Subject: Drink mixing machine for our ordering study

Hello,

Our university group studies how people order from machines. We need one automatic bartender, built once, for lab sessions and a cocktail robot contest. It should look like a questioning machine from an old science-fiction film.

It must mix from eight liquids into a glass 60 to 90 mm across and up to 140 mm tall. A 90 mL portion of one liquid should take at most 90 s, and portions should repeat within 5%. Bottles up to 300 mm high and 80 mm across stand directly behind the machine. Guests should see which liquid is running, but find a flat front with no hoses or moving parts to touch.

One person carries it: 5 kg at most, within 650 x 350 x 400 mm without bottles and power plug. People lean on things, so allow 100 N on the top front edge, 50 N on the edge below the screen opening, and 1 kg in the glass place or beside it. Drinks will be spilled. Everything that touches a drink must be food grade, and we change hoses between studies with hand tools.

Our software runs on a Raspberry Pi 3 model B. Power comes from our 12 V, 11.5 A adapter with a four-pin power DIN plug. One push must stop all pouring while the computer keeps logging.

Later we will fit a 7 inch touch screen at the left, which needs a 166 x 103 mm opening. Until then guests need a simple way to order at the machine. At the right we will place a recorder, 75 wide, 140 deep and 95 mm high, open to the front; its 40 mm plug leaves underneath.

Materials and bought parts should stay under €600; our labour is free. Our workshop has woodworking, laser cutting, sheet metal, welding, milling, turning and several kinds of 3D printing, and local firms do casting, moulding, circuit boards and finishing.

Regards,
The interaction lab

# The design

## What the brief fixes

Eight separate liquids, a flat front and a 140 mm glass shape the machine. The worst loads are 100 N on the top front edge and 50 N on the edge under the screen opening. One machine is built, so no part can repay a mould or die.

## Getting liquid from bottle to glass

| Option | Result |
|---|---|
| Inverted bottles and valves | Bottles would hang over the glass; they have to stand behind the machine |
| One pump and eight valves | Liquids share a line, so one taints the next, and they pour one after another |
| Eight diaphragm pumps | Chambers and valves are wetted and hard to clean |
| Eight peristaltic pumps | Only hoses and elbows are wetted; chosen |

Common ready-made peristaltic pumps carry their head and hoses in front of the panel. The guest would face both. I build the pumps behind the panel instead, each with a smoked acrylic cover behind a 31 mm round opening. The turning rollers show and can't be touched. This costs labour, which is free here.

## Eight pumps in a 311 mm head

Each pump is 60 mm wide over its ears. One row at 65 mm pitch would make a head about as wide as the base, over both screen and recorder. Two rows of four fit 311 mm.

The ports of both rows point into the space between them. The rows are 53.5 mm apart and the ports reach 30 mm, so aligned pumps would collide by 6.5 mm. Shifting one row 28 mm sideways lets the tapered port tongues pass with 2 mm between them. The panel leans back 12°.

## A pump without gears

Eight geared motors would cost several times as much as plain ones, out of €600 for everything. A plain 385 motor turns too fast, so its 2.5 mm shaft drives three 11 mm rollers by friction, and these roll round on the hose as planets. The ratio is 1 + 24.5/2.5 = 10.8, so 4,200 rpm becomes 390 rpm.

- **Flow:** the 2 mm bore holds 0.23 mL round the track. The three flattened places take about a quarter, leaving 0.18 mL a turn, or 70 mL a minute.
- **Torque:** pumping needs an estimated 5 mN m at the shaft; the motor bears 7 continuously and 21 at stall.
- **Grip:** 5 mN m at 1.25 mm radius is 4 N, or 2 N per roller while only two of the three press on the hose. At a friction of 0.25 the hose must press each of them onto the shaft with about 8 N. The rollers therefore float on their pins. This needs testing.
- **Squeeze:** roller and track stand 1.6 mm apart, 20% less than the hose's two walls. The shaft must stay within 0.1 mm of the track's centre, or a quarter of that 0.4 mm squeeze is lost. So body and bracket are milled, with a spigot between them.

One roller always shuts the hose, so no valve is needed.

## Where the glass stands

The outlet tips are 202 mm above the base's underside and the deck is at 88 mm. A glass on the deck would have 114 mm, too little. A bay sunk 47 mm gives 161 mm. Raising the head instead would make the machine 384 mm high, close to the limit, and nothing would stop the glass.

The glass is pushed back into a V in the deck's edge, 70 mm wide and 16 mm deep. A straight edge would leave it free sideways, and a 60 mm glass more than about 10 mm off the centre line would miss some outlets. The V's sides slope 16 in 35, so a glass slides to the middle while its friction on them stays under 0.46.

The centre of a 60 mm glass then stands 33 mm in front of the V's point, and that of a 90 mm one 49.5 mm. The outlets lie 37 and 43 mm in front of the point and within 15.4 mm of the centre line. None is more than 18.4 mm from the centre of the small glass, or 19.8 mm from that of the large one.

## A shell under 5 kg

Pumps, boards and hoses come to about 1.5 kg.

| Shell | Estimated total |
|---|---|
| 3 mm birch plywood | 3.4 kg |
| 6 mm plywood | 5.3 kg |
| 1.5 mm aluminium | 5.2 kg |

Plywood of 3 mm wins, and is also cheap and needs no tools. Panels lock with tabs, mostly 25 mm long, and glue. Rounded corners and the bay are two 1.5 mm plies glued together; the one that shows is slit so that it bends.

**Lean on the head.** 100 N acts 109 mm in front of the column's centre, which makes 10.9 N m; the head's weight adds about 1.1. Two ribs rise from the base as the column's sides and run through the head as posts, each 3 x 26 mm. Carrying all 12 N m alone, they see 12,000/676 = 18 MPa; birch plywood bears roughly 40. At the edge's end the nearer post could see 14,300/338 = 42 MPa. How far the head spreads this must be worked out, or the posts doubled to 6 mm. The load falls between the front and rear feet, so nothing tips.

**Press on the screen's sill.** Only 7 mm of panel remains under the opening. Alone it would see 50 x 166/4/10.5 = 198 MPa and break. A 10 mm rib on edge behind it brings this to about 25 MPa.

**Glass.** 10 N across the 115 mm bay gives 288 N mm. Even a 60 mm wide strip of the 1.5 mm backing alone sees only 13 MPa. On the 3 mm deck beside it, which spans at most 139 mm, such a strip sees 348/90 = 4 MPa.

## Materials and processes for one machine

| Pieces | Material | Process and what it asks |
|---|---|---|
| Panels | Birch plywood | Laser; flat outlines, 0.2 mm tab play, 0.5 mm where panels come off |
| Bent walls, bay | Two plies | Laser, bent; radius at least 12 mm; the bay's slits filled and varnished |
| Cleats | Beech | Sawn and drilled |
| Pump body, bracket | Acetal | Milled |
| Rollers | Acetal | Turned |
| Carriers | PA12 | Powder printed; pins and plate in one |
| Pump covers | Smoked acrylic | Laser |
| Thrust washers, hose keeper | Acetal | Laser |
| Nozzle holder and hood, display holder | PETG | Filament printed; the hood stands on its front, so it needs no supports |
| Driver and power boards | FR4 | Etched and assembled |

Computer, motors, hoses, elbows, clips, plugs, fasteners, feet, power socket, stop button, knob and display are bought.

## Keeping drinks away from the electrics

A split hose weeps through a groove in the pump body, open at both ends because the two rows hang opposite ways up. The head's floor is a varnished pan with two drains over the bay. The motor leads leave it through a 9 mm high collar and run down inside the column. Outlet lines pass right through the nozzle holder, so it stays dry.

## Power and stopping

Eight motors draw 8 x 0.3 = 2.4 A running and 8 x 1.1 = 8.8 A when all start. With 1.6 A for the computer's converter the peak is 10.4 A, within the adapter's 11.5 A by less than a tenth. So the software must start them in turn: 2.1 + 1.1 + 1.6 = 4.8 A. The 10 A stop button cuts only the pump rail, so logging goes on. Two boards on the computer drive four motors each, and a watchdog stops them if the computer hangs. A knob and a two-line display take orders until the screen comes.

## Building it and changing a hose

Column, bay, walls and deck are glued first, then console, housing and head. Pumps and lines are finished on the pump wall at the bench, and the wall goes into the head. Boards are stacked on the floor, which closes the base with six screws through its feet.

For a hose change, four screws free the head's lid, four the rear cover, two the nozzle holder with its hood, and four the pump wall. The motors are unplugged, the intake lines lifted from their rail, and the wall comes out forward. Four more screws free and open each pump.

## Check against the brief

| Target | Verdict |
|---|---|
| Eight liquids, glass 60–90 x 140 mm | Met: the V centres the glass; 161 mm clear |
| 90 mL in 90 s | 77 s calculated; to be tested |
| Portions within 5% | To be tested; timed and calibrated, no sensor |
| 300 mm bottles behind | Met in two rows of four, set to the right of the power plug; 520 mm of free line, of which the farthest needs about 470 |
| Pouring visible, flat front | Partly met: the pump panel is flat apart from low screw heads and eight openings 6 mm deep. Eight outlet lines come out at the head's lower front edge, where bare ones could be touched. A removable hood, 66 mm wide and standing out 24 mm, covers them down to their tips, which a finger can still reach from below; the lab must say whether that may stay. The openings still need labels naming their liquids |
| 650 x 350 x 400 mm | Met: about 571 x 295 x 337 with button, feet and stowed lines |
| 5 kg | 3.2 to 3.4 kg estimated; to be weighed |
| 100 N, 50 N, 1 kg | 18, 25, 13 and 4 MPa calculated in posts, sill, bay and deck; not shown for the top edge's ends; glued joints and head screws to be tested |
| Food grade, hand tools | Met: only hoses and elbows are wetted, all bought as food grade |
| Spilled drinks | Partly met; see the weak spots |
| Film machine's look | To be judged by the group |
| Adapter, computer, one-push stop | Met, with pumps started in turn |
| Ordering before the screen | Met by knob and display |
| Screen opening | Met: 166 x 103 mm |
| Recorder | Space met: 84.5 wide, 161 deep, 110.5 mm high. The plug passes a 52 mm hole into the base, which has no socket for it, and leaves by a second 52 mm hole in the base's right end, clear of the bottles |
| €600 | Not costed; plain motors, plywood and tool-free processes serve it. A priced parts list is due before release |

Weak spots, still open and to be put to the lab:

- A straight 90 mm glass only just stands flat, as the bay's floor is 91 mm wide between its bends.
- The bay's slit bends show on the wet side. I fill and varnish the slits after bending, but they stay harder to wipe than a plain face.
- An open bay would let any spill run out onto the table, so the front wall rises 10 mm across it as a lip. A 140 mm glass still clears the lip with 11 mm left under the outlets. Over the bay's 115 x 224 mm it holds back about 0.24 L; a larger spill still runs out. Catching a full glass takes a drain from the bay to a vessel.
- Until the screen is fitted, a drink spilled into its opening could run through the cable hole in the deck onto the boards. A plywood plate closes that hole until then, stuck down with a bead of silicone that a knife cuts through the screen's opening. The boards' temperature is to be tested with the plate on.
- One worn hose means taking out the whole pump wall.
- A slipping friction drive would pour short without notice. Each carrier needs a turn sensor to show it.
- A drink running down the front can seep in round the display. Its slot needs a clear pane, which isn't in the model yet.

design.py (build123d, millimetres) builds the pieces and their assembly, and ends with product, the parts list, where each made piece names the folder of its shop programs. Its other words: bodies: what moves as one, the first standing still; joins: how the copies of a body hold; joints: a tree, each at 0 in the pose drawn; holds_by: the pair that keeps a setting, or hand, or load; couples: gears, screws, belts and cables; cables: drawn only; order: each copy with the way it comes from, and how far; show: about six seconds of the product at work; in_place: wound, tied or threaded where it sits; carries: the load of its use; yearly: how many are made in a year; spec: the ratings, loads, sizes and flows of such a product; drives: what moves each axis. Part 1 of 3:

FILE: design.py
from functools import cache
from math import cos, degrees, pi, radians, sin, tan

from build123d import *

# Heights are measured from the underside of the base, which stands on its feet.

# Plywood
T = 3
PLY = T / 2  # bent panels are two glued plies, of which the one that shows is slit
PLAY = 0.2  # a notch is this much longer than its tab
LOOSE = 0.5  # further play of the panels that come off: floor, pump wall, head top and head cover
SLIT, SLIT_PITCH, BRIDGE = 1.1, 2.4, 2  # slits are wider and fewer than a bare kerf's
TAB = 25

# Base
WIDTH, DEPTH, HEIGHT = 532, 271, 88
HALF = WIDTH / 2
UNDER = HEIGHT - T  # the deck's underside
CORNER = 15
CORNER_ROWS, CORNER_SLITS = 14, 4
MID = 21  # the centre line of bay, column and head
LEFT_SEAM, RIGHT_SEAM = -81, 165
REAR_SEAM = -RIGHT_SEAM
DECK_SEAMS = MID - 118, MID + 118
LONG_TABS = [(x, x + TAB) for x in (-241, -191, -141, -91, -31, 19, 101, 151, 216)]
SIDE_TABS = [(y, y + TAB) for y in (26, 74.5, 123, 171.5, 220)]
SLOT_X, SLOT_Z, SLOT_W, SLOT_H = -168, 46, 80, 26
OVAL_AT, OVAL_W, OVAL_D = (-164, 118), 68, 58
PLATE_RIM = 6  # of the plate that closes the oval cable hole
PASSAGE_AT, PASSAGE_D = (189, 201), 52
WALL_STRIP_W, DECK_STRIP_W, DECK_STRIP_L = 30, 20, 250
CLEAT, CLEAT_L, PILOT_D = 18, 40, 2
FEET = [(x, y) for y in (T + CLEAT / 2, DEPTH - T - CLEAT / 2) for x in (-225, MID, 225)]
M3_CLEAR, M25_CLEAR = 3.4, 2.9

# Bay
BAY_W, BAY_FLOOR, BAY_OPEN = 115, 41, 122
BAY_LIP = 10  # holds a spill back
VEE_W, VEE_DEPTH = 70, 16  # in the deck's edge, to centre the glass
BAY_R = 8 * PLY  # the tightest that a ply bends
BAY_LEFT, BAY_RIGHT = MID - BAY_W / 2, MID + BAY_W / 2
BAY_ROWS, BAY_SLITS = 11, 10
BAY_TOP_TABS = [(y, y + TAB) for y in (25, 77, 129, 181)]
BAY_FLOOR_TABS = [(MID - 42, MID - 16), (MID + 16, MID + 42)]
BAY_SIDE_TABS = [(57, 78)]

# Column
COLUMN_W, COLUMN_FRONT = 206, 227
COLUMN_BACK = COLUMN_FRONT + 32
COLUMN_LEFT, COLUMN_RIGHT = MID - COLUMN_W / 2, MID + COLUMN_W / 2
COLUMN_TABS = [(z, z + TAB) for z in (99, 137, 175)]
COLUMN_ROOT_TABS = [(28, 28 + TAB)]
COLUMN_LAP = 20  # the back runs on below the deck
POST_FRONT, POST_BACK = COLUMN_FRONT + T, COLUMN_BACK - T  # the sides rise through the head as posts
POST_TAB = 16
WIRE_Y = (COLUMN_FRONT + COLUMN_BACK) / 2
WIRE_Z, WIRE_WINDOW = 48, 22
RIB_WINDOWS, RIB_WINDOW_D = (55, 115, 175), 36
TIE_Y, TIE_W, TIE_T, TIE_SLOT, TIE_HEAD, BUNDLE = (145, 208), 2.5, 1, (3, 2.2), (3.6, 5, 4.7), 7  # cable ties on the rib
GUIDE_L, GUIDE_HOLE, GUIDE_Z, COLLAR_PLIES = 28, 14, (105, 180), 3

# Head
HEAD_W, HEAD_FRONT, HEAD_UNDER = 311, 111.5, 209
HEAD_BACK = COLUMN_BACK + T
HEAD_LEFT, HEAD_RIGHT = MID - HEAD_W / 2, MID + HEAD_W / 2
HEAD_FLOOR = HEAD_UNDER + T
LEAN = 12  # of the pump panel, and the fall of the top
PANEL_FOOT, PANEL_H = (HEAD_FRONT, 221), 110
STRIP_TOP = PANEL_FOOT[1] - 0.7
PANEL_END_TABS = [(20, 62)]
PANEL_SEAM = [(0, 0), (0, 17), (2, 17), (2, 50), (-1, 50), (-1, 82), (2, 82), (2, PANEL_H)]  # from the centre line
TOP_TABS = [(HEAD_LEFT, HEAD_LEFT + 10), *[(MID + x - 19.5, MID + x + 19.5) for x in (-96.5, 0, 96.5)], (HEAD_RIGHT - 10, HEAD_RIGHT)]
TOP_END_TABS = [(25, 25 + TAB), (80, 80 + TAB)]
HEAD_FLOOR_TABS = [(y, y + TAB) for y in (130, 175, 220)]
DRAIN_D, DRAINS = 6, [(MID + s * 45, HEAD_FRONT + 7) for s in (-1, 1)]  # over the bay, on both sides of the glass
RAIL_H, RAIL_TABS = 20, [(HEAD_FLOOR + 5, HEAD_FLOOR + 15)]
RAIL_Z, RAIL_PITCH = HEAD_FLOOR + 14, 20
PANEL_CLEAT_W, PANEL_CLEAT_L, PANEL_CLEAT_AT, PANEL_SCREWS, PANEL_SCREW_L = 10, 76, 54, 30, 13
COVER_SCREW_Z = 265
COVER_SCREWS = [MID + s * x for s in (-1, 1) for x in (HEAD_W / 2 - T - CLEAT / 2, COLUMN_W / 2 - T - CLEAT / 2)]
TOP_SCREWS = [(MID + s * x, y) for s in (-1, 1) for x, y in ((HEAD_W / 2 - T - CLEAT / 2, 58), (COLUMN_W / 2 + CLEAT / 2, 104))]
TOP_SCREW_D, TOP_SCREW_L, TOP_SCREW_HEAD = 3, 16, 6
KEEPER_Z, KEEPER_L, KEEPER_W, KEEPER_SEAT, KEEPER_TAB = 288, 210, 18, 12, (75, 85)
SNAP_W, SNAP_ROOT, SNAP_GAP, SNAP_BARB, SNAP_NOSE = 2, 8, 1.5, 0.6, 3  # the keeper's catches

# Pump seats
PUMP_PITCH, ROW_SHIFT = 65, 28
LOWER_ROW, UPPER_ROW = 27, 80.5  # up the panel
SEAT_D, SEAT_SCREWS, SEAT_SCREW_D = 31, 50, 4.5
SEATS = [(MID + s * ROW_SHIFT / 2 + (k - 1.5) * PUMP_PITCH, row) for s, row in ((1, UPPER_ROW), (-1, LOWER_ROW)) for k in range(4)]
PUMPS = range(len(SEATS))

# Console
CONSOLE_LEFT, CONSOLE_W = -250, 212
CONSOLE_RIGHT = CONSOLE_LEFT + CONSOLE_W
BEZEL_FOOT, BEZEL_H, BEZEL_SLOPE, CHEEK_TOE = (20, 94.5), 120, 52.5, 4
WINDOW_W, WINDOW_H, WINDOW_SILL = 166, 103, 7
SILL_RIB_AT, SILL_RIB_W = 5, 10
BROW_L, BROW_SLOPE, ROOF_L, ROOF_SLOPE, BACK_SLOPE = 30, -24, 62, -35.5, -103
BEZEL_TABS, BROW_TABS, ROOF_TABS, BACK_TABS = [(10, 110)], [(10, 24)], [(18, 18 + TAB)], [(10, 22), (35, 47)]
CHEEK_TABS = [(40, 40 + TAB), (100, 135)]

# Right housing
HOUSING_LEFT, HOUSING_W, HOUSING_H = 150, 90.5, 113.5
HOUSING_RIGHT, HOUSING_EAVE = HOUSING_LEFT + HOUSING_W, HEIGHT + HOUSING_H - T
HOUSING_TOE, HOUSING_BROW, HOUSING_BACK = 58, 101, 265
HOUSING_DECK_TABS = [(y, y + 35) for y in (83, 144, 205)]
HOUSING_ROOF_TABS = [(y, y + TAB) for y in (122, 170, 218)]
HOUSING_BACK_TABS = [(z, z + TAB) for z in (106, 155)]

# Pump: a closed unit behind the panel; its smoked cover closes the seat's opening and its two screws fill the small holes
MOTOR_D, MOTOR_L, MOTOR_CAP, MOTOR_TAGS, MOTOR_TAG_L = 27.6, 37.9, 5.5, 18, 2.5
MOTOR_BOSS_D, MOTOR_BOSS_H, MOTOR_SCREWS = 10, 2, 16  # the face of a 385 motor
MOTOR_BOARD_D, MOTOR_BOARD_T, SOCKET_FLOOR = 24, 1.2, 1.5  # its suppressor board, with the socket
# 10.9 ohm and 20 mN m per A: it pumps at 0.3 A, 5 mN m and 4200 rpm, bears 7 mN m at 0.4 A for good, and stalls at 1.1 A
MOTOR_RPM, MOTOR_NM, STALL_NM, VOLTS, RUNNING_A, STALL_A = 4200, 0.007, 0.021, 12, 0.3, 1.1
SHAFT_D, SHAFT_L = 2.5, 15.5
HOSE_D, HOSE_BORE = 4, 2
PINCH = 1.6  # between roller and track: 20% less than the hose's two walls
ROLLERS, ROLLER_D, ROLLER_L, ROLLER_BORE, ROLLER_PIN_D = 3, 11, 7, 4.5, 3.9  # the rollers float on their pins, so the hose presses them onto the shaft
ORBIT = (SHAFT_D + ROLLER_D) / 2
TRACK_D, TRACK_H, TRACK_LEAD = SHAFT_D + 2 * ROLLER_D + 2 * PINCH, 7, 0.8  # the flattened hose, 5.7 wide, lies between the cover and a shoulder
WELL_D = SHAFT_D + 2 * ROLLER_D + 0.8  # below the shoulder: it clears the rollers, and takes the bracket's spigot
RATIO = 1 + (SHAFT_D + 2 * ROLLER_D) / SHAFT_D  # 10.8: 390 rpm, about 70 mL a minute
LUG, LUG_R, EAR_R, BODY_H = 15, 4, 5, 12
LID_SCREWS, DOWELS = [(LUG, LUG), (-LUG, -LUG)], [(-LUG, LUG), (LUG, -LUG)]
LID_SCREW_L, LID_SCREW_HEAD, DOWEL_D, DOWEL_L, DOWEL_GRIP, DOWEL_PLAY = 20, 5.7, 3, 16, 0.1, 0.2
PORT_X, PORT_Y, PORT_R, PORT_W, PORT_SLANT, PORT_BEND = 7, 30, 3, 3.8, 25, 12
LEDGE_Y, LEDGE_T, WEEP_W, WEEP_DEPTH = LUG + LUG_R, 8, 3, 1.5
BRACKET_T, SPIGOT_H, SHAFT_HOLE, INSERT_HOLE, SINK_D = 4, 1.5, 4, 4, 6
CENTRING_PLAY = 0.05  # at the spigot and the motor's boss: the shaft stays within 0.1 of the track's centre
CARRIER_T, CARRIER_LOBE_R, CARRIER_HUB_R, END_PLAY, THRUST_T = 2, 4.5, 4, 0.3, 0.5
COVER_T = T
BODY_Z = -COVER_T - BODY_H  # from the back of the panel's backing
MOTOR_Z = BODY_Z - BRACKET_T
CARRIER_Z = BODY_Z + SPIGOT_H + THRUST_T + PLAY
ROLLER_Z = CARRIER_Z + CARRIER_T + END_PLAY
HOSE_Z = -COVER_T - TRACK_H / 2
PORT_DEPTH = (TRACK_H + HOSE_D) / 2
ELBOW_Y, ELBOW_LEG, ELBOW_D, ELBOW_NECK, BARB_L, BARB_D, ELBOW_BORE = 25, 5, 6, 3.6, 5, 2.5, 1.4
ELBOW_SEAT_D, ELBOW_SEAT_DEPTH, ELBOW_HOLE = ELBOW_D + 0.3, (TRACK_H + ELBOW_D) / 2, ELBOW_NECK + 0.4
CLIP_W, CLIP_T, CLIP_GRIP, CLIP_EAR, CLIP_AT = 3, 0.4, 0.1, 3, 0.5
PUMP_SCREW_L = 25
EDGE = 0.4  # lead-in chamfers

# Lines and nozzle
LINE_BEND = 8
LINE_GRIP = HOSE_D - 0.4  # holes that hold a line
LINE_THROAT, LINE_MOUTH, LINE_FLARE = HOSE_D - 1, HOSE_D + 3, 3  # slots that a line is pressed into from the side
# The outlets stand 37 and 43 in front of the point of the deck's V, which centres the glass, and 161 above the bay's floor: they suit glasses of 60 to 90 across
NOZZLE_ROWS, NOZZLE_PITCH = (BAY_OPEN - 27, BAY_OPEN - 21), 4.4
NOZZLE_W, NOZZLE_NOSE, NOZZLE_T, NOZZLE_SCREWS, NOZZLE_SCREW_Y, NOZZLE_EAR = 42, 5, 4, 54, 129, 12
HOOD_T, HOOD_SLOT = 2, 38  # the slot lets the hood pass the lines' tips
TEE_FLANGE_D, TEE_FLANGE_T, TEE_BARREL_D, TEE_BARREL_L = 12, 0.8, 4.2, 2.8  # tee nut M3 for thin plywood
LINE_TIP = HEAD_UNDER - NOZZLE_T - 3
OUTLET_LEVEL, OUTLET_LANES = HEAD_UNDER + LINE_BEND, (205, 200, 195, 190)
INTAKE_TURN, INTAKE_LEVEL, INTAKE_HANG, INTAKE_LOW, INTAKE_LOOP = 212, 246, DEPTH + 8, 10, 15
INTAKE_RISE, INTAKE_END = 240, KEEPER_Z + 8

# Boards
BOARD_T, BOARD_R, BOARD_HOLE = 1.6, 3, 2.7
PI_L, PI_W, PI_T, HAT_L = 85, 56, 1.4, 65  # Raspberry Pi model B and its HAT
PI_HOLES = [(x, y) for x in (3.5, 61.5) for y in (3.5, 52.5)]  # 58 x 49
GPIO_AT, GPIO_PITCH, GPIO_PIN = (32.5, 52.5), 2.54, 0.64  # 2 x 20 header
USB_X, USB_Z = 10.6, 1.5  # the micro USB power port
STACK_AT, POWER_AT = (-112, 100), (-166, 148)
POST_H, STACK_STEP, STANDOFF_AF, STUD_L = 10, 12, 5, 6
POWER_L, POWER_W = 74, 66
POWER_HOLES = [(x, y) for x in (4, POWER_L - 4) for y in (4, POWER_W - 4)]
# Side-entry sockets: pitch, width beyond the pins, height, mouth and heel from the pins, depth of the mouth, pin, board hole, plug's stand-out
XH = 2.5, 4.9, 6.1, 9.2, 2.3, 7, 0.7, 1, 2
VH = 3.96, 3.9, 8.5, 13.4, 2, 9, 1.1, 1.7, 4
MSTB = 5.08, 7, 8.6, 10, 2, 8, 1, 1.4, 10
# Sockets on a board: kind, ways, middle of the pin row, turn
MOTOR_SOCKETS = [(XH, 2, (x, XH[3]), 0) for x in (14.5, 26.5, 38.5, 50.5)]
FEED_SOCKET = VH, 2, (XH[3], 24), -90  # its mouth overhangs the edge
BUS_SOCKET = XH, 4, (HAT_L - XH[3], 36), 90
SUPPLY_SOCKET, STOP_SOCKET = ((MSTB, ways, (x, POWER_W - MSTB[3]), 180) for ways, x in ((2, 58), (3, 38)))  # each takes only its own plug
RAIL_SOCKETS = [(VH, 2, (x, VH[3]), 0) for x in (60, 48)]
LOGIC_SOCKET = XH, 3, (16, XH[3]), 0
JACK_AT = -106, 28  # in the rear wall
BUTTON_AT, SELECTOR_AT = (122, 36), (60, 56)  # in the left wall, beside the console, as (y, z)
WIRE_D, WIRE_PITCH, WIRE_BEND = 1.4, 1.7, 6  # 0.33 mm2 (AWG 22), the most that a JST XH contact takes
FEED_D, MAIN_D, BUS_D, MAIN_PITCH, MAIN_BEND = 1.8, 2.6, 1.2, 3, 8  # 0.75, 1.5 and 0.14 mm2
DRIP_Y, DRIP_Z, ARCH_Z = 211, HEAD_FLOOR + 3, HEAD_FLOOR + 20  # the motor leads hang low in the head before they rise over the collar
# Slack: every lead lets the floor come down 150 with its plug in
LOOM_OUT, LOOM_TURN, LOOM_BACK, LOOM_LOW = 134, -200, 119, 7
MAIN_LOOP, BUS_LOOP, SELECTOR_LOOP = (-195, UNDER - 6), (-192, 72, -120, 28, -228), (-190, 104, -212, 30, -230)

# Character display 1602 with I2C backpack
LCD_W, LCD_H, LCD_HOLES, LCD_FRAME, LCD_VIEW, LCD_FRONT = 80, 36, (75, 31), (71.3, 24.3), (64.5, 16), 7.6
LCD_PIN_1, LCD_BACKPACK, LCD_PLUG_AT = (-32, 15.5), (-12.95, 7.8), (-32.7, 7.8, -6.95)
HOLDER_W, HOLDER_H, HOLDER_T, HOLDER_POST_D = 96, 44, 2.1, 7

# Panel parts and feet
JACK_NECK, JACK_FLATS, JACK_FLANGE, JACK_MOUTH, JACK_L, JACK_TAG_L = 20, 19, 24, 10.2, 15, 5  # four-pin power DIN
JACK_PINS = 5.8, 4.4
BUTTON_BARREL, BUTTON_HOLE, BUTTON_THREAD_L, BUTTON_TRAVEL = 22, 22.3, 13, 5  # IEC 60947-5-1, 22 mm
BUTTON_COLLAR, BUTTON_COLLAR_H, BUTTON_HEAD, BUTTON_HEAD_H, BUTTON_STEM, BUTTON_RISE = 29.5, 11, 30, 19, 18, 39
BUTTON_L, BUTTON_BLOCK, BUTTON_TERMINAL = 47, (10, 38), 39
SELECTOR_BODY, SELECTOR_BOARD, SELECTOR_BUSH, SELECTOR_BUSH_L = (12, 13.2, 6.5), 25.4, 7, 7  # an 11 mm encoder on its board
SELECTOR_SHAFT, SELECTOR_SHAFT_L, SELECTOR_FLAT, SELECTOR_FLAT_L = 6, 20, 4.5, 10
KNOB_D, KNOB_H, KNOB_Z = 15, 14, 8
NUT_SEAT = 2  # the panel that the nuts are drawn for
FOOT_D, FOOT_H, FOOT_SEAT = 15, 8, 2.2

UP = Align.CENTER, Align.CENTER, Align.MIN
DOWN = Align.CENTER, Align.CENTER, Align.MAX
CUT = Mode.SUBTRACT


def toward(point, angle, length):
    return point[0] + length * cos(radians(angle)), point[1] + length * sin(radians(angle))


# Side outlines, as (y, z)
PANEL_SLOPE = 90 - LEAN
HEAD_CREST = toward(PANEL_FOOT, PANEL_SLOPE, PANEL_H)
HEAD_EAVE = toward(PANEL_FOOT, PANEL_SLOPE, PANEL_H - T)
BEZEL_TOP = toward(BEZEL_FOOT, BEZEL_SLOPE, BEZEL_H)
BROW_END = toward(BEZEL_TOP, BROW_SLOPE, BROW_L)
ROOF_END = toward(BROW_END, ROOF_SLOPE, ROOF_L)
BACK_L = (HEIGHT - ROOF_END[1]) / sin(radians(BACK_SLOPE))


def along_top(y):
    """How far along the head's top its underside reaches y."""
    return (y - HEAD_EAVE[0]) / cos(radians(LEAN))


def ceiling(y):
    return toward(HEAD_EAVE, -LEAN, along_top(y))


POST_TABS = [(along_top(WIRE_Y) - POST_TAB / 2, along_top(WIRE_Y) + POST_TAB / 2)]


# Sketch features of the panels

def patch(x0, x1, y0, y1, mode=Mode.ADD):
    with Locations(((x0 + x1) / 2, (y0 + y1) / 2)):
        Rectangle(abs(x1 - x0), abs(y1 - y0), mode=mode)


def outline(*points, mode=Mode.ADD):
    """A polygon through points that run clockwise."""
    Polygon(*points[::-1], align=None, mode=mode)


def tabs(spans, *edges, upright=False, longer=0, wider=0, mode=Mode.ADD):
    """Tabs one thickness wide, from each edge on; their spans run along x, or along y if upright."""
    for edge in edges:
        for start, end in spans:
            along, across = (start - longer / 2, end + longer / 2), (edge - wider / 2, edge + T + wider / 2)
            patch(*(across + along if upright else along + across), mode)


def notches(spans, *edges, upright=False):
    tabs(spans, *edges, upright=upright, longer=PLAY, mode=CUT)


def slots(spans, *edges, upright=False):
    tabs(spans, *edges, upright=upright, longer=PLAY, wider=PLAY, mode=CUT)


def holes(d, *places):
    with Locations(*places):
        Circle(d / 2, mode=CUT)


def line_slots(places, depth):
    """Seats for the lines, each open toward +y through a throat and a flared mouth, at that depth from the edge."""
    with Locations(*places):
        Circle(LINE_GRIP / 2, mode=CUT)
        flank = [(LINE_THROAT / 2, 0), (LINE_THROAT / 2, depth - LINE_FLARE), (LINE_MOUTH / 2, depth)]
        outline(*[(-x, y) for x, y in flank], *flank[::-1], mode=CUT)


def between(left, right, y0, y1, spans):
    """A panel that stands between two sides and is tabbed through both."""
    patch(left + T, right - T, y0, y1)
    tabs(spans, left, right - T, upright=True)


def slits(centre, radius, angle, rows, start, length, count):
    """Staggered slits through a quarter bend whose middle points along angle; every other row runs out at the edges."""
    period, reach, places = length / count, radius * pi / 4, []
    for row in range(rows):
        run = (row - (rows - 1) / 2) * SLIT_PITCH
        bent = max(-reach, min(reach, run))
        line = Pos(*centre) * Rot(0, 0, angle + degrees(bent / radius)) * Pos(radius, run - bent)
        places += [line * Pos(0, 0, start + (k + 0.5 - row % 2 / 2) * period) for k in range(count + row % 2)]
    with Locations(*places):
        Box(2 * PLY, SLIT, period - BRIDGE, mode=CUT)


# Base

DECK_FRONT_TABS = [span for span in LONG_TABS if not BAY_LEFT < span[0] < BAY_RIGHT]


def base_plan(front_tabs, gap=0):
    with Locations((0, DEPTH / 2)):
        RectangleRounded(WIDTH - 2 * (T + gap), DEPTH - 2 * (T + gap), CORNER - T - gap)
    for spans, edges, upright in ((front_tabs, (0, gap), False), (LONG_TABS, (DEPTH - T, DEPTH - T - gap), False), (SIDE_TABS, (-HALF, gap - HALF, HALF - T, HALF - T - gap), True)):
        tabs(spans, *set(edges), upright=upright, longer=-gap)


def wall_ply(side, inset):
    """One ply of the wall that wraps round the left (-1) or right (1) end of the base."""
    front, rear = (LEFT_SEAM, REAR_SEAM) if side < 0 else (RIGHT_SEAM, RIGHT_SEAM)
    with BuildPart() as ply:
        with BuildSketch():
            with Locations((0, DEPTH / 2)):
                RectangleRounded(WIDTH - 2 * inset, DEPTH - 2 * inset, CORNER - inset)
                RectangleRounded(WIDTH - 2 * (inset + PLY), DEPTH - 2 * (inset + PLY), CORNER - inset - PLY, mode=CUT)
            patch(front, -side * WIDTH, -T, DEPTH / 2, CUT)
            patch(rear, -side * WIDTH, DEPTH / 2, DEPTH + T, CUT)
        extrude(amount=HEIGHT)
        for level, front_tabs in ((0, LONG_TABS), (UNDER, DECK_FRONT_TABS)):  # notches for floor and deck
            with BuildSketch(Plane.XY.offset(level)):
                tabs(front_tabs, 0, longer=PLAY, wider=T)
                tabs(LONG_TABS, DEPTH - T, longer=PLAY, wider=T)
                tabs(SIDE_TABS, -HALF, HALF - T, upright=True, longer=PLAY, wider=T)
            extrude(amount=T, mode=CUT)
        if side < 0:
            with Locations((SLOT_X, 0, SLOT_Z)):
                Box(SLOT_W, 4 * T, SLOT_H, mode=CUT)
            with BuildSketch(Plane.YZ.offset(-HALF)):
                for d, place in ((BUTTON_HOLE, BUTTON_AT), (SELECTOR_BUSH + PLAY, SELECTOR_AT)):
                    with Locations(place):
                        Circle(d / 2)
            extrude(amount=T, mode=CUT)
        else:  # the recorder's plug leaves here
            with BuildSketch(Plane.YZ.offset(HALF - T)):
                with Locations((PASSAGE_AT[1], HEIGHT / 2)):
                    Circle(PASSAGE_D / 2)
            extrude(amount=T, mode=CUT)
        if not inset:
            for y, turn in ((CORNER, -1), (DEPTH - CORNER, 1)):
                slits((side * (HALF - CORNER), y), CORNER - PLY / 2, turn * (90 - side * 45), CORNER_ROWS, 0, HEIGHT, CORNER_SLITS)
    return ply.part


def make_left_wall():
    return wall_ply(-1, 0)


def make_left_wall_lining():
    return wall_ply(-1, PLY)


def make_right_wall():
    return wall_ply(1, 0)


def make_right_wall_lining():
    return wall_ply(1, PLY)


def bay_section(grow=0, mode=Mode.ADD):
    """The bay's channel, grown by that much, and open far above the deck."""
    with Locations((MID, BAY_FLOOR + HEIGHT / 2)):
        RectangleRounded(BAY_W + 2 * grow, HEIGHT + 2 * grow, BAY_R + grow, mode=mode)


def make_front_wall():
    with BuildPart() as wall:
        with BuildSketch():
            patch(LEFT_SEAM, RIGHT_SEAM, 0, HEIGHT)
            bay_section(mode=CUT)
            patch(BAY_LEFT, BAY_RIGHT, BAY_FLOOR, BAY_FLOOR + BAY_LIP)
            notches(LONG_TABS, 0)
            notches(DECK_FRONT_TABS, UNDER)
            slots(BAY_FLOOR_TABS, BAY_FLOOR - T)
            notches(BAY_SIDE_TABS, BAY_LEFT - T, BAY_RIGHT, upright=True)
        extrude(amount=T)
    return wall.part


def make_rear_wall():
    with BuildPart() as wall:
        with BuildSketch():
            patch(REAR_SEAM, RIGHT_SEAM, 0, HEIGHT)
            notches(LONG_TABS, 0, UNDER)
            slots(COLUMN_ROOT_TABS, COLUMN_LEFT, COLUMN_RIGHT - T, upright=True)
            with BuildSketch(mode=CUT):  # flats keep the socket from turning
                with Locations(JACK_AT):
                    Circle((JACK_NECK + PLAY) / 2)
                    Rectangle(2 * JACK_NECK, JACK_FLATS + PLAY, mode=Mode.INTERSECT)
        extrude(amount=T)
    return wall.part


def bay_ply(grow):
    """One ply of the bay's liner; it runs along z from the column's front to the front wall."""
    with BuildPart() as ply:
        with BuildSketch(Plane.XY.offset(-COLUMN_FRONT - T)):
            bay_section(grow + PLY)
            bay_section(grow, CUT)
            patch(-HALF, HALF, HEIGHT, 2 * HEIGHT, CUT)
        extrude(amount=COLUMN_FRONT + T)
        for level in (-COLUMN_FRONT - T, -T):  # both ends keep their tabs only
            with BuildSketch(Plane.XY.offset(level)):
                patch(-HALF, HALF, 0, 2 * HEIGHT)
                tabs(BAY_FLOOR_TABS, BAY_FLOOR - T, wider=T, mode=CUT)
                tabs(BAY_SIDE_TABS, BAY_LEFT - T, BAY_RIGHT, upright=True, wider=T, mode=CUT)
            extrude(amount=T, mode=CUT)
        with BuildSketch(Plane.ZY.offset(-BAY_RIGHT - 2 * T)):  # and so do the top edges
            patch(-COLUMN_FRONT - T, 0, UNDER, 2 * HEIGHT)
            tabs([(-end, -start) for start, end in BAY_TOP_TABS], UNDER, mode=CUT)
        extrude(amount=BAY_W + 4 * T, mode=CUT)
        if not grow:
            for side in (-1, 1):
                slits((MID + side * (BAY_W / 2 - BAY_R), BAY_FLOOR + BAY_R), BAY_R + PLY / 2, -90 + side * 45, BAY_ROWS, -COLUMN_FRONT, COLUMN_FRONT - T, BAY_SLITS)
    return ply.part


def make_bay_liner():
    return bay_ply(0)


def make_bay_backing():
    return bay_ply(PLY)


def make_left_deck():
    with BuildPart() as deck:
        with BuildSketch():
            base_plan(DECK_FRONT_TABS)
            patch(-HALF, DECK_SEAMS[0], 0, DEPTH, Mode.INTERSECT)
            slots(CHEEK_TABS, CONSOLE_LEFT, upright=True)
            with Locations(OVAL_AT):
                Ellipse(OVAL_W / 2, OVAL_D / 2, mode=CUT)
        extrude(amount=T)
    return deck.part


def make_cable_plate():  # closes the cable hole until the screen is fitted
    with BuildPart() as plate:
        with BuildSketch():
            Ellipse(OVAL_W / 2 + PLATE_RIM, OVAL_D / 2 + PLATE_RIM)
        extrude(amount=T)
    return plate.part


def make_middle_deck():
    with BuildPart() as deck:
        with BuildSketch():
            base_plan(DECK_FRONT_TABS)
            patch(*DECK_SEAMS, 0, DEPTH, Mode.INTERSECT)
            patch(BAY_LEFT, BAY_RIGHT, 0, BAY_OPEN, CUT)
            outline((MID - VEE_W / 2, BAY_OPEN), (MID, BAY_OPEN + VEE_DEPTH), (MID + VEE_W / 2, BAY_OPEN), mode=CUT)
            slots(BAY_TOP_TABS, BAY_LEFT - T, BAY_RIGHT, upright=True)
            patch(COLUMN_LEFT - PLAY / 2, COLUMN_RIGHT + PLAY / 2, COLUMN_FRONT - PLAY / 2, COLUMN_BACK + PLAY / 2, CUT)
        extrude(amount=T)
    return deck.part


def make_right_deck():
    with BuildPart() as deck:
        with BuildSketch():
            base_plan(DECK_FRONT_TABS)
            patch(DECK_SEAMS[1], HALF, 0, DEPTH, Mode.INTERSECT)
            slots(HOUSING_DECK_TABS, HOUSING_LEFT, HOUSING_RIGHT - T, upright=True)
            holes(PASSAGE_D, PASSAGE_AT)
        extrude(amount=T)
    return deck.part


def make_floor():
    with BuildPart() as floor:
        with BuildSketch():
            base_plan(LONG_TABS, LOOSE)
            holes(M3_CLEAR, *FEET)
            holes(M25_CLEAR, *BOARD_POSTS)
            for x in (STACK_AT[0] - HAT_L / 2, PASSAGE_AT[0]):  # air slots under the boards and the housing
                with Locations((x, STACK_AT[1] - PI_W / 2)), GridLocations(9, 0, 5, 1):
                    SlotOverall(34, 4, rotation=90, mode=CUT)
            holes(DRAIN_D, (MID, WIRE_Y - T))  # drains the column's foot
        extrude(amount=T)
    return floor.part


@cache
def make_wall_strip():  # behind the wall's seams and the ribs' ends
    with BuildPart() as strip:
        with BuildSketch():
            patch(-WALL_STRIP_W / 2, WALL_STRIP_W / 2, T, UNDER)
        extrude(amount=T)
    return strip.part


@cache
def make_deck_strip():  # under the deck's seams
    with BuildPart() as strip:
        with BuildSketch():
            Rectangle(DECK_STRIP_W, DECK_STRIP_L)
        extrude(amount=T)
    return strip.part


@cache
def make_cleat():  # takes a screw of the floor, or of the head's top or cover
    with BuildPart() as cleat:
        Box(CLEAT_L, CLEAT, CLEAT)
        Hole(PILOT_D / 2)
    return cleat.part


@cache
def make_panel_cleat():  # behind each end of the pump wall, for the screws that hold it in the head
    with BuildPart() as cleat:
        Box(PANEL_CLEAT_L, CLEAT, PANEL_CLEAT_W)
        with GridLocations(PANEL_SCREWS, 0, 2, 1):
            Hole(PILOT_D / 2)
    return cleat.part


# Column

@cache
def make_rib():  # carries the deck, and rises as a side of the column to the head's top
    with BuildPart() as rib:
        with BuildSketch():
            outline((2 * T, T), (2 * T, UNDER), (COLUMN_FRONT, UNDER), (COLUMN_FRONT, HEAD_UNDER), (POST_FRONT, HEAD_UNDER), ceiling(POST_FRONT),
                    ceiling(POST_BACK), (POST_BACK, HEAD_UNDER), (COLUMN_BACK, HEAD_UNDER), (COLUMN_BACK, UNDER), (DEPTH - T, UNDER), (DEPTH - T, T))
            tabs(COLUMN_ROOT_TABS, DEPTH - T, upright=True)
            with Locations(Location(HEAD_EAVE, -LEAN)):
                tabs(POST_TABS, 0)
            notches(COLUMN_TABS, COLUMN_FRONT, COLUMN_BACK - T, upright=True)
            slots(COLUMN_ROOT_TABS, COLUMN_FRONT, upright=True)
            holes(WIRE_WINDOW, (WIRE_Y + T, WIRE_Z))
            holes(RIB_WINDOW_D, *[(y, HEIGHT / 2) for y in RIB_WINDOWS])
            with Locations(*[(y, WIRE_Z) for y in TIE_Y]), GridLocations(0, BUNDLE + TIE_SLOT[1], 1, 2):
                Rectangle(*TIE_SLOT, mode=CUT)
        extrude(amount=T)
    return rib.part


def make_column_front():  # runs down to the floor and closes the bay
    with BuildPart() as front:
        with BuildSketch():
            between(COLUMN_LEFT, COLUMN_RIGHT, T, HEAD_UNDER, COLUMN_ROOT_TABS + COLUMN_TABS)
            slots(BAY_FLOOR_TABS, BAY_FLOOR - T)
            slots(BAY_SIDE_TABS, BAY_LEFT - T, BAY_RIGHT, upright=True)
        extrude(amount=T)
    return front.part


def make_column_back():
    with BuildPart() as back:
        with BuildSketch():
            between(COLUMN_LEFT, COLUMN_RIGHT, UNDER - COLUMN_LAP, HEAD_UNDER, COLUMN_TABS)
        extrude(amount=T)
    return back.part


@cache
def make_wire_guide():  # gathers the motor leads in the column; a stack of them is the collar round their hole in the head's floor
    with BuildPart() as guide:
        with BuildSketch():
            Rectangle(GUIDE_L, POST_BACK - POST_FRONT)
            holes(GUIDE_HOLE, (0, 0))
        extrude(amount=T)
    return guide.part


# Head

def make_head_floor():  # with ends, strip and rail a varnished pan, which drains into the bay
    with BuildPart() as floor:
        with BuildSketch():
            patch(HEAD_LEFT, HEAD_RIGHT, HEAD_FRONT, HEAD_BACK)
            notches(HEAD_FLOOR_TABS, HEAD_LEFT, HEAD_RIGHT - T, upright=True)
            slots([(POST_FRONT, POST_BACK)], COLUMN_LEFT, COLUMN_RIGHT - T, upright=True)
            holes(GUIDE_HOLE, (MID, WIRE_Y))
            holes(DRAIN_D, *DRAINS)
            holes(TEE_BARREL_D, *NOZZLE_SCREW_PLACES)
        extrude(amount=T)
    return floor.part


@cache
def make_head_end():
    with BuildPart() as end:
        with BuildSketch():
            outline((HEAD_FRONT, HEAD_FLOOR), PANEL_FOOT, HEAD_EAVE, ceiling(HEAD_BACK), (HEAD_BACK, HEAD_FLOOR))
            tabs(HEAD_FLOOR_TABS, HEAD_UNDER)
            with Locations(Location(HEAD_EAVE, -LEAN)):
                tabs(TOP_END_TABS, 0)
            with Locations(Location(PANEL_FOOT, PANEL_SLOPE)):
                tabs(PANEL_END_TABS, -T, longer=LOOSE, mode=CUT)
                with Locations((PANEL_CLEAT_AT, -2 * T - CLEAT / 2)), GridLocations(PANEL_SCREWS, 0, 2, 1):
                    Circle(M3_CLEAR / 2, mode=CUT)
            notches(RAIL_TABS, HEAD_BACK - T, upright=True)
        extrude(amount=T)
    return end.part


def make_head_top(drilled=True):  # comes off, so that the motors' plugs can be reached
    with BuildPart() as top:
        with BuildSketch():
            patch(HEAD_LEFT, HEAD_RIGHT, T, along_top(HEAD_BACK))
            tabs(TOP_TABS, 0, longer=PLAY - LOOSE)
            tabs(TOP_END_TABS, HEAD_LEFT, HEAD_RIGHT - T, upright=True, longer=LOOSE, wider=LOOSE, mode=CUT)
            tabs(POST_TABS, COLUMN_LEFT, COLUMN_RIGHT - T, upright=True, longer=LOOSE, wider=LOOSE, mode=CUT)
        extrude(amount=T)
        if drilled:
            with Locations(*[(*screw, T) for screw in TOP_SCREWS]):
                CounterSinkHole(M3_CLEAR / 2, TOP_SCREW_HEAD / 2, counter_sink_angle=90)
    return top.part


def make_lower_strip():
    with BuildPart() as strip:
        with BuildSketch():
            patch(HEAD_LEFT + T, HEAD_RIGHT - T, HEAD_FLOOR, STRIP_TOP)
            with Locations((MID, STRIP_TOP)):  # the outlet lines come out over this sill
                Rectangle(len(SEATS) * NOZZLE_PITCH + LOOSE, 2 * (STRIP_TOP - OUTLET_LEVEL) + HOSE_D, mode=CUT)
        extrude(amount=T)
    return strip.part


def pump_panel(keep):
    """The pump panel, with what lies left of its stepped seam kept or cut away."""
    with BuildPart() as panel:
        with BuildSketch():
            between(HEAD_LEFT, HEAD_RIGHT, 0, PANEL_H, PANEL_END_TABS)
            notches(TOP_TABS, PANEL_H - T)
            holes(SEAT_D, *SEATS)
            holes(SEAT_SCREW_D, *[(x + s * SEAT_SCREWS / 2, y) for x, y in SEATS for s in (-1, 1)])
            outline((HEAD_LEFT, 0), (HEAD_LEFT, PANEL_H), *[(MID + x, y) for x, y in PANEL_SEAM[::-1]], mode=keep)
        extrude(amount=T)
    return panel.part


def make_left_pump_panel():
    return pump_panel(Mode.INTERSECT)


def make_right_pump_panel():
    return pump_panel(CUT)


def make_panel_backing():  # ties the halves into one wall, which comes out forward with its pumps and lines
    with BuildPart() as backing:
        with BuildSketch():
            patch(HEAD_LEFT + T + LOOSE, HEAD_RIGHT - T - LOOSE, 0, PANEL_H - T - LOOSE)
            with Locations(*SEATS):
                Circle(SEAT_D / 2, mode=CUT)
                holes(M3_CLEAR, *PUMP_EARS)
                holes(LID_SCREW_HEAD + 2 * PLAY, *LID_SCREWS)  # the heads of a pump's own screws locate it
        extrude(amount=T)
    return backing.part


def make_hose_rail():  # keeps a pull on the intake lines off the elbows; they are pressed in from above
    with BuildPart() as rail:
        with BuildSketch():
            between(HEAD_LEFT, HEAD_RIGHT, HEAD_FLOOR, HEAD_FLOOR + RAIL_H, RAIL_TABS)
            line_slots([(rail_seat(k), RAIL_Z) for k in PUMPS], HEAD_FLOOR + RAIL_H - RAIL_Z)
        extrude(amount=T)
    return rail.part


def make_head_cover():
    with BuildPart() as cover:
        with BuildSketch():
            patch(HEAD_LEFT + T + LOOSE, HEAD_RIGHT - T - LOOSE, HEAD_FLOOR + RAIL_H + LOOSE, ceiling(HEAD_BACK)[1] - LOOSE)
            slots([sorted(MID + s * x for x in KEEPER_TAB) for s in (-1, 1)], KEEPER_Z)
            holes(M3_CLEAR, *[(x, COVER_SCREW_Z) for x in COVER_SCREWS])
            with Locations((MID, COVER_SCREW_Z)), GridLocations(12, 0, 11, 1):  # air for the motors
                SlotOverall(36, 4, rotation=90, mode=CUT)
        extrude(amount=T)
    return cover.part


def make_hose_keeper():  # holds the intake lines' ends off the table between uses, and pulls out to be washed
    (inner, outer), catch = KEEPER_TAB, HEAD_BACK - T - PLAY / 2
    with BuildPart() as keeper:
        with BuildSketch():
            patch(MID, MID + KEEPER_L / 2, HEAD_BACK, HEAD_BACK + KEEPER_W)
            fillet(vertices().group_by(Axis.X)[-1].sort_by(Axis.Y)[-1], T)
            outline((MID + inner, HEAD_BACK), (MID + outer, HEAD_BACK), (MID + outer, catch), (MID + outer + SNAP_BARB, catch - SNAP_BARB),
                    (MID + outer - SNAP_BARB, catch - SNAP_NOSE), (MID + inner + SNAP_BARB, catch - SNAP_NOSE), (MID + inner, catch))
            patch(MID + outer - SNAP_W - SNAP_GAP, MID + outer - SNAP_W, catch - SNAP_NOSE, HEAD_BACK + SNAP_ROOT, CUT)  # frees the catch's arm
            patch(MID + outer, MID + outer + SNAP_GAP, HEAD_BACK, HEAD_BACK + SNAP_ROOT, CUT)
            mirror(about=Plane.YZ.offset(MID))
            line_slots([(intake_end(k).X, intake_end(k).Y) for k in PUMPS], KEEPER_W - KEEPER_SEAT)
        extrude(amount=T)
    return keeper.part


# Console

def cheek(deck_tabs):
    toe = toward(BEZEL_FOOT, BEZEL_SLOPE, -CHEEK_TOE)
    with BuildPart() as side:
        with BuildSketch():
            outline((toe[0], HEIGHT), toe, BEZEL_TOP, BROW_END, ROOF_END, toward(ROOF_END, BACK_SLOPE, BACK_L))
            tabs(deck_tabs, UNDER)
            for start, slope, spans in ((BEZEL_FOOT, BEZEL_SLOPE, BEZEL_TABS), (BEZEL_TOP, BROW_SLOPE, BROW_TABS), (BROW_END, ROOF_SLOPE, ROOF_TABS), (ROOF_END, BACK_SLOPE, BACK_TABS)):
                with Locations(Location(start, slope)):
                    notches(spans, -T)
        extrude(amount=T)
    return side.part


def make_left_cheek():
    return cheek(CHEEK_TABS)


def make_right_cheek():  # stands over the bay's liner, so it has no tabs
    return cheek([])


def mitre_gap(turn):
    """How far behind a corner a square-cut panel starts, so that it clears the panel before it."""
    return T * (1 + cos(radians(turn))) / sin(radians(turn))


def console_panel(start, end, spans):
    with BuildPart() as panel:
        with BuildSketch():
            between(CONSOLE_LEFT, CONSOLE_RIGHT, start, end, spans)
        extrude(amount=T)
    return panel.part


def make_bezel():
    with BuildPart() as bezel:
        with BuildSketch():
            between(CONSOLE_LEFT, CONSOLE_RIGHT, 0, BEZEL_H, BEZEL_TABS)
            with Locations((CONSOLE_LEFT + CONSOLE_W / 2, WINDOW_SILL + WINDOW_H / 2)):
                Rectangle(WINDOW_W, WINDOW_H, mode=CUT)
        extrude(amount=T)
    return bezel.part


def make_sill_rib():  # on edge behind the window's narrow sill
    return console_panel(T, T + SILL_RIB_W, [])


def make_console_brow():
    return console_panel(mitre_gap(BEZEL_SLOPE - BROW_SLOPE), BROW_L, BROW_TABS)


def make_console_roof():
    return console_panel(T * tan(radians(BROW_SLOPE - ROOF_SLOPE)), ROOF_L, ROOF_TABS)


def make_console_back():
    return console_panel(mitre_gap(ROOF_SLOPE - BACK_SLOPE), BACK_L, BACK_TABS)


# Right housing

@cache
def make_housing_side():
    with BuildPart() as side:
        with BuildSketch():
            outline((HOUSING_TOE, HEIGHT), (HOUSING_BROW, HOUSING_EAVE), (HOUSING_BACK, HOUSING_EAVE), (HOUSING_BACK, HEIGHT))
            tabs(HOUSING_DECK_TABS, UNDER)
            tabs(HOUSING_ROOF_TABS, HOUSING_EAVE)
            notches(HOUSING_BACK_TABS, HOUSING_BACK - T, upright=True)
        extrude(amount=T)
    return side.part


def make_housing_roof():
    with BuildPart() as roof:
        with BuildSketch():
            patch(HOUSING_LEFT, HOUSING_RIGHT, HOUSING_BROW, HOUSING_BACK)
            notches(HOUSING_ROOF_TABS, HOUSING_LEFT, HOUSING_RIGHT - T, upright=True)
        extrude(amount=T)
    return roof.part


def make_housing_back():
    with BuildPart() as back:
        with BuildSketch():
            between(HOUSING_LEFT, HOUSING_RIGHT, HEIGHT, HOUSING_EAVE, HOUSING_BACK_TABS)
        extrude(amount=T)
    return back.part


# Pump: its axis is z, which points out through the panel; its ports point along y

PUMP_EARS = [(s * SEAT_SCREWS / 2, 0) for s in (-1, 1)]
ELBOW_SEATS = [(s * PORT_X, ELBOW_Y) for s in (-1, 1)]


@cache
def pump_plan(grow=0, ported=True):
    """The flange of cover and body: two lugs, two ears and a tongue for the ports. The bracket's has two more lugs in place of the tongue."""
    shoulder = (Vector(PORT_X + 2, PORT_Y - PORT_R), PORT_R) if ported else (Vector(LUG, LUG), LUG_R)
    right = [(Vector(LUG, -LUG), LUG_R), (Vector(SEAT_SCREWS / 2, 0), EAR_R), shoulder]
    rounds = right + [(Vector(-centre.X, centre.Y), radius) for centre, radius in right[::-1]]
    flanks = []
    for (a, ra), (b, rb) in zip(rounds, rounds[1:] + rounds[:1]):
        way, lean = (b - a).normalized(), (ra - rb) / (b - a).length
        normal = way * lean + Vector(way.Y, -way.X) * (1 - lean ** 2) ** 0.5
        flanks.append((a + normal * (ra + grow), b + normal * (rb + grow)))
    with BuildSketch(mode=Mode.PRIVATE) as plan:
        with BuildLine():
            for (start, end), (after, _) in zip(flanks, flanks[1:] + flanks[:1]):
                Line(start, end)
                TangentArc(end, after, tangent=end - start)
        make_face()
    return plan.sketch


def hose_leg(side, radius, port_x, end):
    """The corners of a line that leaves the track at that radius, slants inward and runs out through a port."""
    x, y = toward((0, 0), PORT_SLANT, radius)
    return [(side * x, y), (side * port_x, y + (x - port_x) / tan(radians(PORT_SLANT))), (side * port_x, end)]


@cache
def make_pump_cover():
    with BuildPart() as cover:
        with BuildSketch():
            add(pump_plan())
            holes(M3_CLEAR, *PUMP_EARS, *LID_SCREWS)
            holes(DOWEL_D + DOWEL_PLAY, *DOWELS)
        extrude(amount=COVER_T)
    return cover.part


@cache
def make_pump_body():
    with BuildPart() as body:
        extrude(pump_plan(), BODY_H)
        Hole(WELL_D / 2)
        Cone(WELL_D / 2 + EDGE, WELL_D / 2, EDGE, align=UP, mode=CUT)  # lead-in for the bracket's spigot
        with Locations((0, 0, BODY_H)):
            Cylinder(TRACK_D / 2, TRACK_H, align=DOWN, mode=CUT)
            Cone(TRACK_D / 2, TRACK_D / 2 + TRACK_LEAD, TRACK_LEAD, align=DOWN, mode=CUT)  # lead-in for the hose
            Box(WEEP_W, 2 * PORT_Y, WEEP_DEPTH, align=DOWN, mode=CUT)  # open at both ends: either way up, a split hose weeps out below the motor's shaft
            with Locations(*ELBOW_SEATS):  # the cover shuts the elbows in
                CounterBoreHole(ELBOW_HOLE / 2, ELBOW_SEAT_D / 2, ELBOW_SEAT_DEPTH)
        with BuildSketch(Plane.XY.offset(BODY_H)):  # the ports clamp the hose's ends on their barbs
            with BuildLine():
                for side in (-1, 1):
                    FilletPolyline(*hose_leg(side, (TRACK_D - HOSE_D) / 2, PORT_X, ELBOW_Y), radius=PORT_BEND)
            trace(line_width=PORT_W)
        extrude(amount=-PORT_DEPTH, mode=CUT)
        with BuildSketch():  # room for the lines and their clips
            patch(-SEAT_SCREWS / 2, SEAT_SCREWS / 2, LEDGE_Y, PORT_Y)
        extrude(amount=BODY_H - LEDGE_T, mode=CUT)
        with Locations(*PUMP_EARS, *LID_SCREWS):
            Hole(M3_CLEAR / 2)
        with Locations(*DOWELS):
            Hole((DOWEL_D - DOWEL_GRIP) / 2)
    return body.part


@cache
def make_motor_bracket():
    face, seat = BRACKET_T + SPIGOT_H, (MOTOR_BOSS_D + CENTRING_PLAY) / 2
    with BuildPart() as bracket:
        extrude(pump_plan(ported=False), BRACKET_T)
        Cylinder((WELL_D - CENTRING_PLAY) / 2, face, align=UP)
        chamfer(bracket.edges().group_by(Axis.Z)[-1], EDGE)
        Hole(SHAFT_HOLE / 2)
        Cylinder(seat, MOTOR_BOSS_H + PLAY, align=UP, mode=CUT)
        Cone(seat + EDGE, seat, EDGE, align=UP, mode=CUT)
        with Locations((0, 0, face)), GridLocations(MOTOR_SCREWS, 0, 2, 1):
            CounterSinkHole(M25_CLEAR / 2, SINK_D / 2, counter_sink_angle=90)  # ISO 10642 M2.5, sunk below the face
        with Locations(*PUMP_EARS, *LID_SCREWS):
            Hole(INSERT_HOLE / 2)  # heat-set insert M3
        with Locations(*DOWELS):
            Hole((DOWEL_D + DOWEL_PLAY) / 2)
    return bracket.part


@cache
def make_thrust_washer():  # covers the motor's screws, and takes the carrier's end thrust
    with BuildPart() as washer:
        with BuildSketch():
            Circle(WELL_D / 2 - PLAY)
            holes(SHAFT_HOLE, (0, 0))
        extrude(amount=THRUST_T)
    return washer.part


@cache
def make_carrier():  # goes in first, pins up, so that the rollers drop into their places
    with BuildPart() as carrier:
        with BuildSketch() as plate:
            Circle(CARRIER_HUB_R)
            with PolarLocations(ORBIT, ROLLERS, -90):
                Circle(CARRIER_LOBE_R)
            fillet(plate.vertices().filter_by(lambda v: Vector(v).length < CARRIER_HUB_R + 0.01), 1)
            holes(SHAFT_D + 0.7, (0, 0))
        extrude(amount=CARRIER_T)
        with PolarLocations(ORBIT, ROLLERS, -90):
            Cylinder(ROLLER_PIN_D / 2, ROLLER_Z + ROLLER_L - CARRIER_Z, align=UP)
        chamfer(carrier.edges().group_by(Axis.Z)[-1], EDGE)
    return carrier.part


@cache
def make_roller():
    with BuildPart() as roller:
        Cylinder(ROLLER_D / 2, ROLLER_L, align=UP)
        Hole(ROLLER_BORE / 2)
        chamfer(roller.edges().filter_by(GeomType.CIRCLE), EDGE)
    return roller.part

@cache
def make_motor():
    with BuildPart() as motor:
        Cylinder(MOTOR_D / 2, MOTOR_L - MOTOR_CAP, align=DOWN)
        fillet(motor.edges().group_by(Axis.Z)[-1], 0.9)
        Cylinder(MOTOR_D / 2 - 0.5, MOTOR_L, align=DOWN)  # end cap with the brushes
        Cylinder(MOTOR_BOSS_D / 2, MOTOR_BOSS_H, align=UP)
        with Locations((0, 0, -MOTOR_L)):
            Cylinder(MOTOR_BOSS_D / 2, MOTOR_TAG_L, align=DOWN)  # rear bearing
            with GridLocations(MOTOR_TAGS, 0, 2, 1):
                Box(0.4, 2.8, MOTOR_TAG_L, align=DOWN)
        with Locations((0, 0, -MOTOR_L + 1)):
            Cylinder(SHAFT_D / 2 + 0.02, MOTOR_L + MOTOR_BOSS_H, align=UP, mode=CUT)
        with GridLocations(MOTOR_SCREWS, 0, 2, 1):
            Cylinder(1.25, 4, align=DOWN, mode=CUT)  # M2.5
    return motor.part


def upright_socket(ways):
    """A top-entry XH socket that stands on z = 0 and opens toward -z."""
    pitch, extra, high, _, _, deep, pin = XH[:7]
    wide = (ways - 1) * pitch + extra
    with BuildPart(mode=Mode.PRIVATE) as socket:
        Box(wide, high, SOCKET_FLOOR + deep, align=DOWN)
        with Locations((0, 0, -SOCKET_FLOOR)):
            Box(wide - 1.6, high - 1.6, deep, align=DOWN, mode=CUT)
            Box(1.4, high / 2, deep, align=(Align.CENTER, Align.MAX, Align.MAX), mode=CUT)  # keyway
            with Locations(*pin_row(XH, ways)):
                Cylinder(pin / 2, deep - 2, align=DOWN)
    return socket.part


@cache
def make_motor_socket():
    with BuildPart() as socket:
        Cylinder(MOTOR_BOARD_D / 2, MOTOR_BOARD_T, align=UP)
        add(upright_socket(2))
    return socket.part


@cache
def make_motor_shaft():
    with BuildPart() as shaft:
        with Locations((0, 0, SHAFT_L)):
            Cylinder(SHAFT_D / 2, SHAFT_L + MOTOR_L - 1.1, align=DOWN)
        chamfer(shaft.edges().group_by(Axis.Z)[-1], EDGE)
    return shaft.part


def hose(path):
    with BuildPart() as tube:
        with BuildSketch(Plane(path @ 0, z_dir=path % 0)):
            Circle(HOSE_D / 2)
            Circle(HOSE_BORE / 2, mode=CUT)
        sweep(path=path)
    return tube.part


@cache
def make_pump_hose():
    radius = (TRACK_D - HOSE_D) / 2
    left, right = (hose_leg(side, radius, PORT_X, ELBOW_Y - ELBOW_LEG) for side in (-1, 1))
    with BuildLine() as path:
        FilletPolyline(*left[::-1], radius=PORT_BEND)
        ThreePointArc(left[0], (0, -radius), right[0])
        FilletPolyline(*right, radius=PORT_BEND)
    return hose(path.wire())


@cache
def make_elbow():  # one barb points along -y, the other along -z
    with BuildPart() as elbow:
        Cylinder(ELBOW_D / 2, ELBOW_D)
        for turn in ((180, 0, 0), (90, 0, 0)):
            with Locations(Rot(*turn)):
                Cylinder(ELBOW_NECK / 2, ELBOW_LEG, align=UP)
                Cylinder(HOSE_BORE / 2 + 0.05, ELBOW_LEG + BARB_L / 2, align=UP)
                with Locations((0, 0, ELBOW_LEG + BARB_L / 2)):
                    Cone(BARB_D / 2, HOSE_BORE / 2 - 0.05, BARB_L / 2, align=UP)
        Box(ELBOW_BORE + 0.2, ELBOW_BORE + 0.2, ELBOW_BORE + 0.2, mode=CUT)
        with Locations(Rot(180, 0, 0), Rot(90, 0, 0)):
            Cylinder(ELBOW_BORE / 2, ELBOW_LEG + BARB_L, align=UP, mode=CUT)
    return elbow.part


@cache
def make_hose_clip():
    inside = (HOSE_D - CLIP_GRIP) / 2
    with BuildPart() as clip:
        with BuildSketch():
            Circle(inside + CLIP_T)
            with PolarLocations(inside + CLIP_EAR / 2, 2, 60, 120):  # ears
                Rectangle(CLIP_EAR, CLIP_T)
            Circle(inside, mode=CUT)
        extrude(amount=-CLIP_W)
    return clip.part


@cache
def make_dowel():
    with BuildPart() as dowel:
        Cylinder(DOWEL_D / 2, DOWEL_L, align=UP)
        chamfer(dowel.edges().filter_by(GeomType.CIRCLE), EDGE)
    return dowel.part


# Lines

def port(pump, outlet, back=0):
    """Where a line leaves its elbow, or a point that far behind it. The outlet is the port further from the centre line."""
    ports = [(PUMP_PLACES[pump] * Pos(s * PORT_X, ELBOW_Y, HOSE_Z - ELBOW_LEG - back)).position for s in (-1, 1)]
    return sorted(ports, key=lambda p: abs(p.X - MID))[outlet]


def behind(pump, outlet, y):
    return port(pump, outlet, (y - port(pump, outlet).Y) / cos(radians(LEAN)))


def rank(pump):
    """The side of the centre line that a pump is on, and its place on that side, from 0 at the middle to 3."""
    side = 1 if SEATS[pump][0] > MID else -1
    return side, sum(0 < side * (x - MID) < side * (SEATS[pump][0] - MID) for x, _ in SEATS)


def nozzle_bore(pump):
    """The outlets stand in two staggered rows, so that a drop on one tip doesn't reach the next."""
    side, place = rank(pump)
    return MID + side * (place + 0.5) * NOZZLE_PITCH, NOZZLE_ROWS[(place + (side > 0)) % 2]


def make_outlet_line(pump):
    """Back past the motor, down, in to the middle, forward over the strip's sill and down through the nozzle."""
    lane, (x, y) = OUTLET_LANES[rank(pump)[1]], nozzle_bore(pump)
    turn = behind(pump, True, lane)
    corners = port(pump, True), turn, at(turn.X, lane, OUTLET_LEVEL), at(x, lane, OUTLET_LEVEL), at(x, y, OUTLET_LEVEL), at(x, y, LINE_TIP)
    return hose(FilletPolyline(*corners, radius=LINE_BEND))


def rail_seat(pump):
    side, place = rank(pump)
    return MID + side * (place + 1) * RAIL_PITCH


def intake_end(pump):
    return at(rail_seat(pump) + rank(pump)[0] * RAIL_PITCH / 2, HEAD_BACK + KEEPER_SEAT, INTAKE_END)


def make_intake_line(pump):
    """Out through the hose rail, and stowed in a loop behind the column: 520 is free, to reach the bottom of a bottle 300 high."""
    x, end = rail_seat(pump), intake_end(pump)
    corners = (port(pump, False), behind(pump, False, INTAKE_TURN), at(x, INTAKE_LEVEL, RAIL_Z), at(x, INTAKE_HANG, RAIL_Z), at(x, INTAKE_HANG, INTAKE_LOW),
               at(end.X, INTAKE_HANG + INTAKE_LOOP, INTAKE_LOW), at(end.X, end.Y, INTAKE_RISE), end)
    return hose(FilletPolyline(*corners, radius=LINE_BEND))


def make_nozzle_holder():  # reaches out over the bay; the lines pass right through it, so it stays dry
    with BuildPart() as holder:
        with BuildSketch():
            patch(MID - NOZZLE_W / 2, MID + NOZZLE_W / 2, NOZZLE_ROWS[0] - NOZZLE_NOSE, NOZZLE_SCREW_Y)
            fillet(vertices().group_by(Axis.Y)[0], NOZZLE_NOSE)
            with Locations((MID, NOZZLE_SCREW_Y)):
                SlotCenterToCenter(NOZZLE_SCREWS, NOZZLE_EAR)
            holes(M3_CLEAR, *NOZZLE_SCREW_PLACES)
        extrude(amount=NOZZLE_T)
        with Locations(*[(*nozzle_bore(k), NOZZLE_T) for k in PUMPS]):
            CounterSinkHole(LINE_GRIP / 2, HOSE_D / 2 + EDGE, counter_sink_angle=90)
    return holder.part


def make_nozzle_hood():  # covers the outlet lines down to their tips; it slides on from the front, and the holder's screws hold it
    half, front = (NOZZLE_SCREWS + NOZZLE_EAR) / 2, NOZZLE_ROWS[0] - NOZZLE_NOSE - LOOSE
    foot, roof = HEAD_UNDER - NOZZLE_T - LINE_TIP, OUTLET_LEVEL + HOSE_D / 2 + LOOSE - LINE_TIP
    with BuildPart() as hood:
        with BuildSketch():
            patch(MID - half, MID + half, front - HOOD_T, NOZZLE_SCREW_Y + NOZZLE_EAR / 2)
            fillet(vertices().group_by(Axis.Y)[0], HOOD_T)
            holes(M3_CLEAR, *NOZZLE_SCREW_PLACES)
        extrude(amount=roof + HOOD_T)
        # The slot between its feet, the room for holder and lines, and the head's own place
        for level, high, x, y in ((0, foot, HOOD_SLOT / 2, front), (foot, roof - foot, half - HOOD_T, front), (foot, roof, half + T, HEAD_FRONT - LOOSE)):
            with BuildSketch(Plane.XY.offset(level)):
                patch(MID - x, MID + x, y, DEPTH)
            extrude(amount=high, mode=CUT)
    return hood.part


# Boards

def pin_row(kind, ways):
    return [((k - (ways - 1) / 2) * kind[0], 0) for k in range(ways)]


def socket_place(socket):
    return Location(socket[2], socket[3])


def gpio_pins():
    return [(GPIO_AT[0] + (k // 2 - 9.5) * GPIO_PITCH, GPIO_AT[1] + (k % 2 - 0.5) * GPIO_PITCH) for k in range(40)]


def bare_board(length, width, thickness, screws, sockets=(), pins=()):
    with BuildPart() as board:
        with BuildSketch():
            RectangleRounded(length, width, BOARD_R, align=Align.MIN)
            holes(BOARD_HOLE, *screws)
            for socket in sockets:
                with Locations(socket_place(socket)):
                    holes(socket[0][7], *pin_row(*socket[:2]))
            if pins:
                holes(1, *pins)
        extrude(amount=thickness)
    return board.part


@cache
def make_driver_board():  # PCA9685, two TB6612 and their watchdog: four pumps, both ways
    return bare_board(HAT_L, PI_W, BOARD_T, PI_HOLES, [*MOTOR_SOCKETS, FEED_SOCKET, BUS_SOCKET], gpio_pins())


def make_power_board():  # fuses, the stop button's loop and a 5 V converter
    return bare_board(POWER_L, POWER_W, BOARD_T, POWER_HOLES, [SUPPLY_SOCKET, STOP_SOCKET, *RAIL_SOCKETS, LOGIC_SOCKET])


def make_computer_board():
    return bare_board(PI_L, PI_W, PI_T, PI_HOLES)
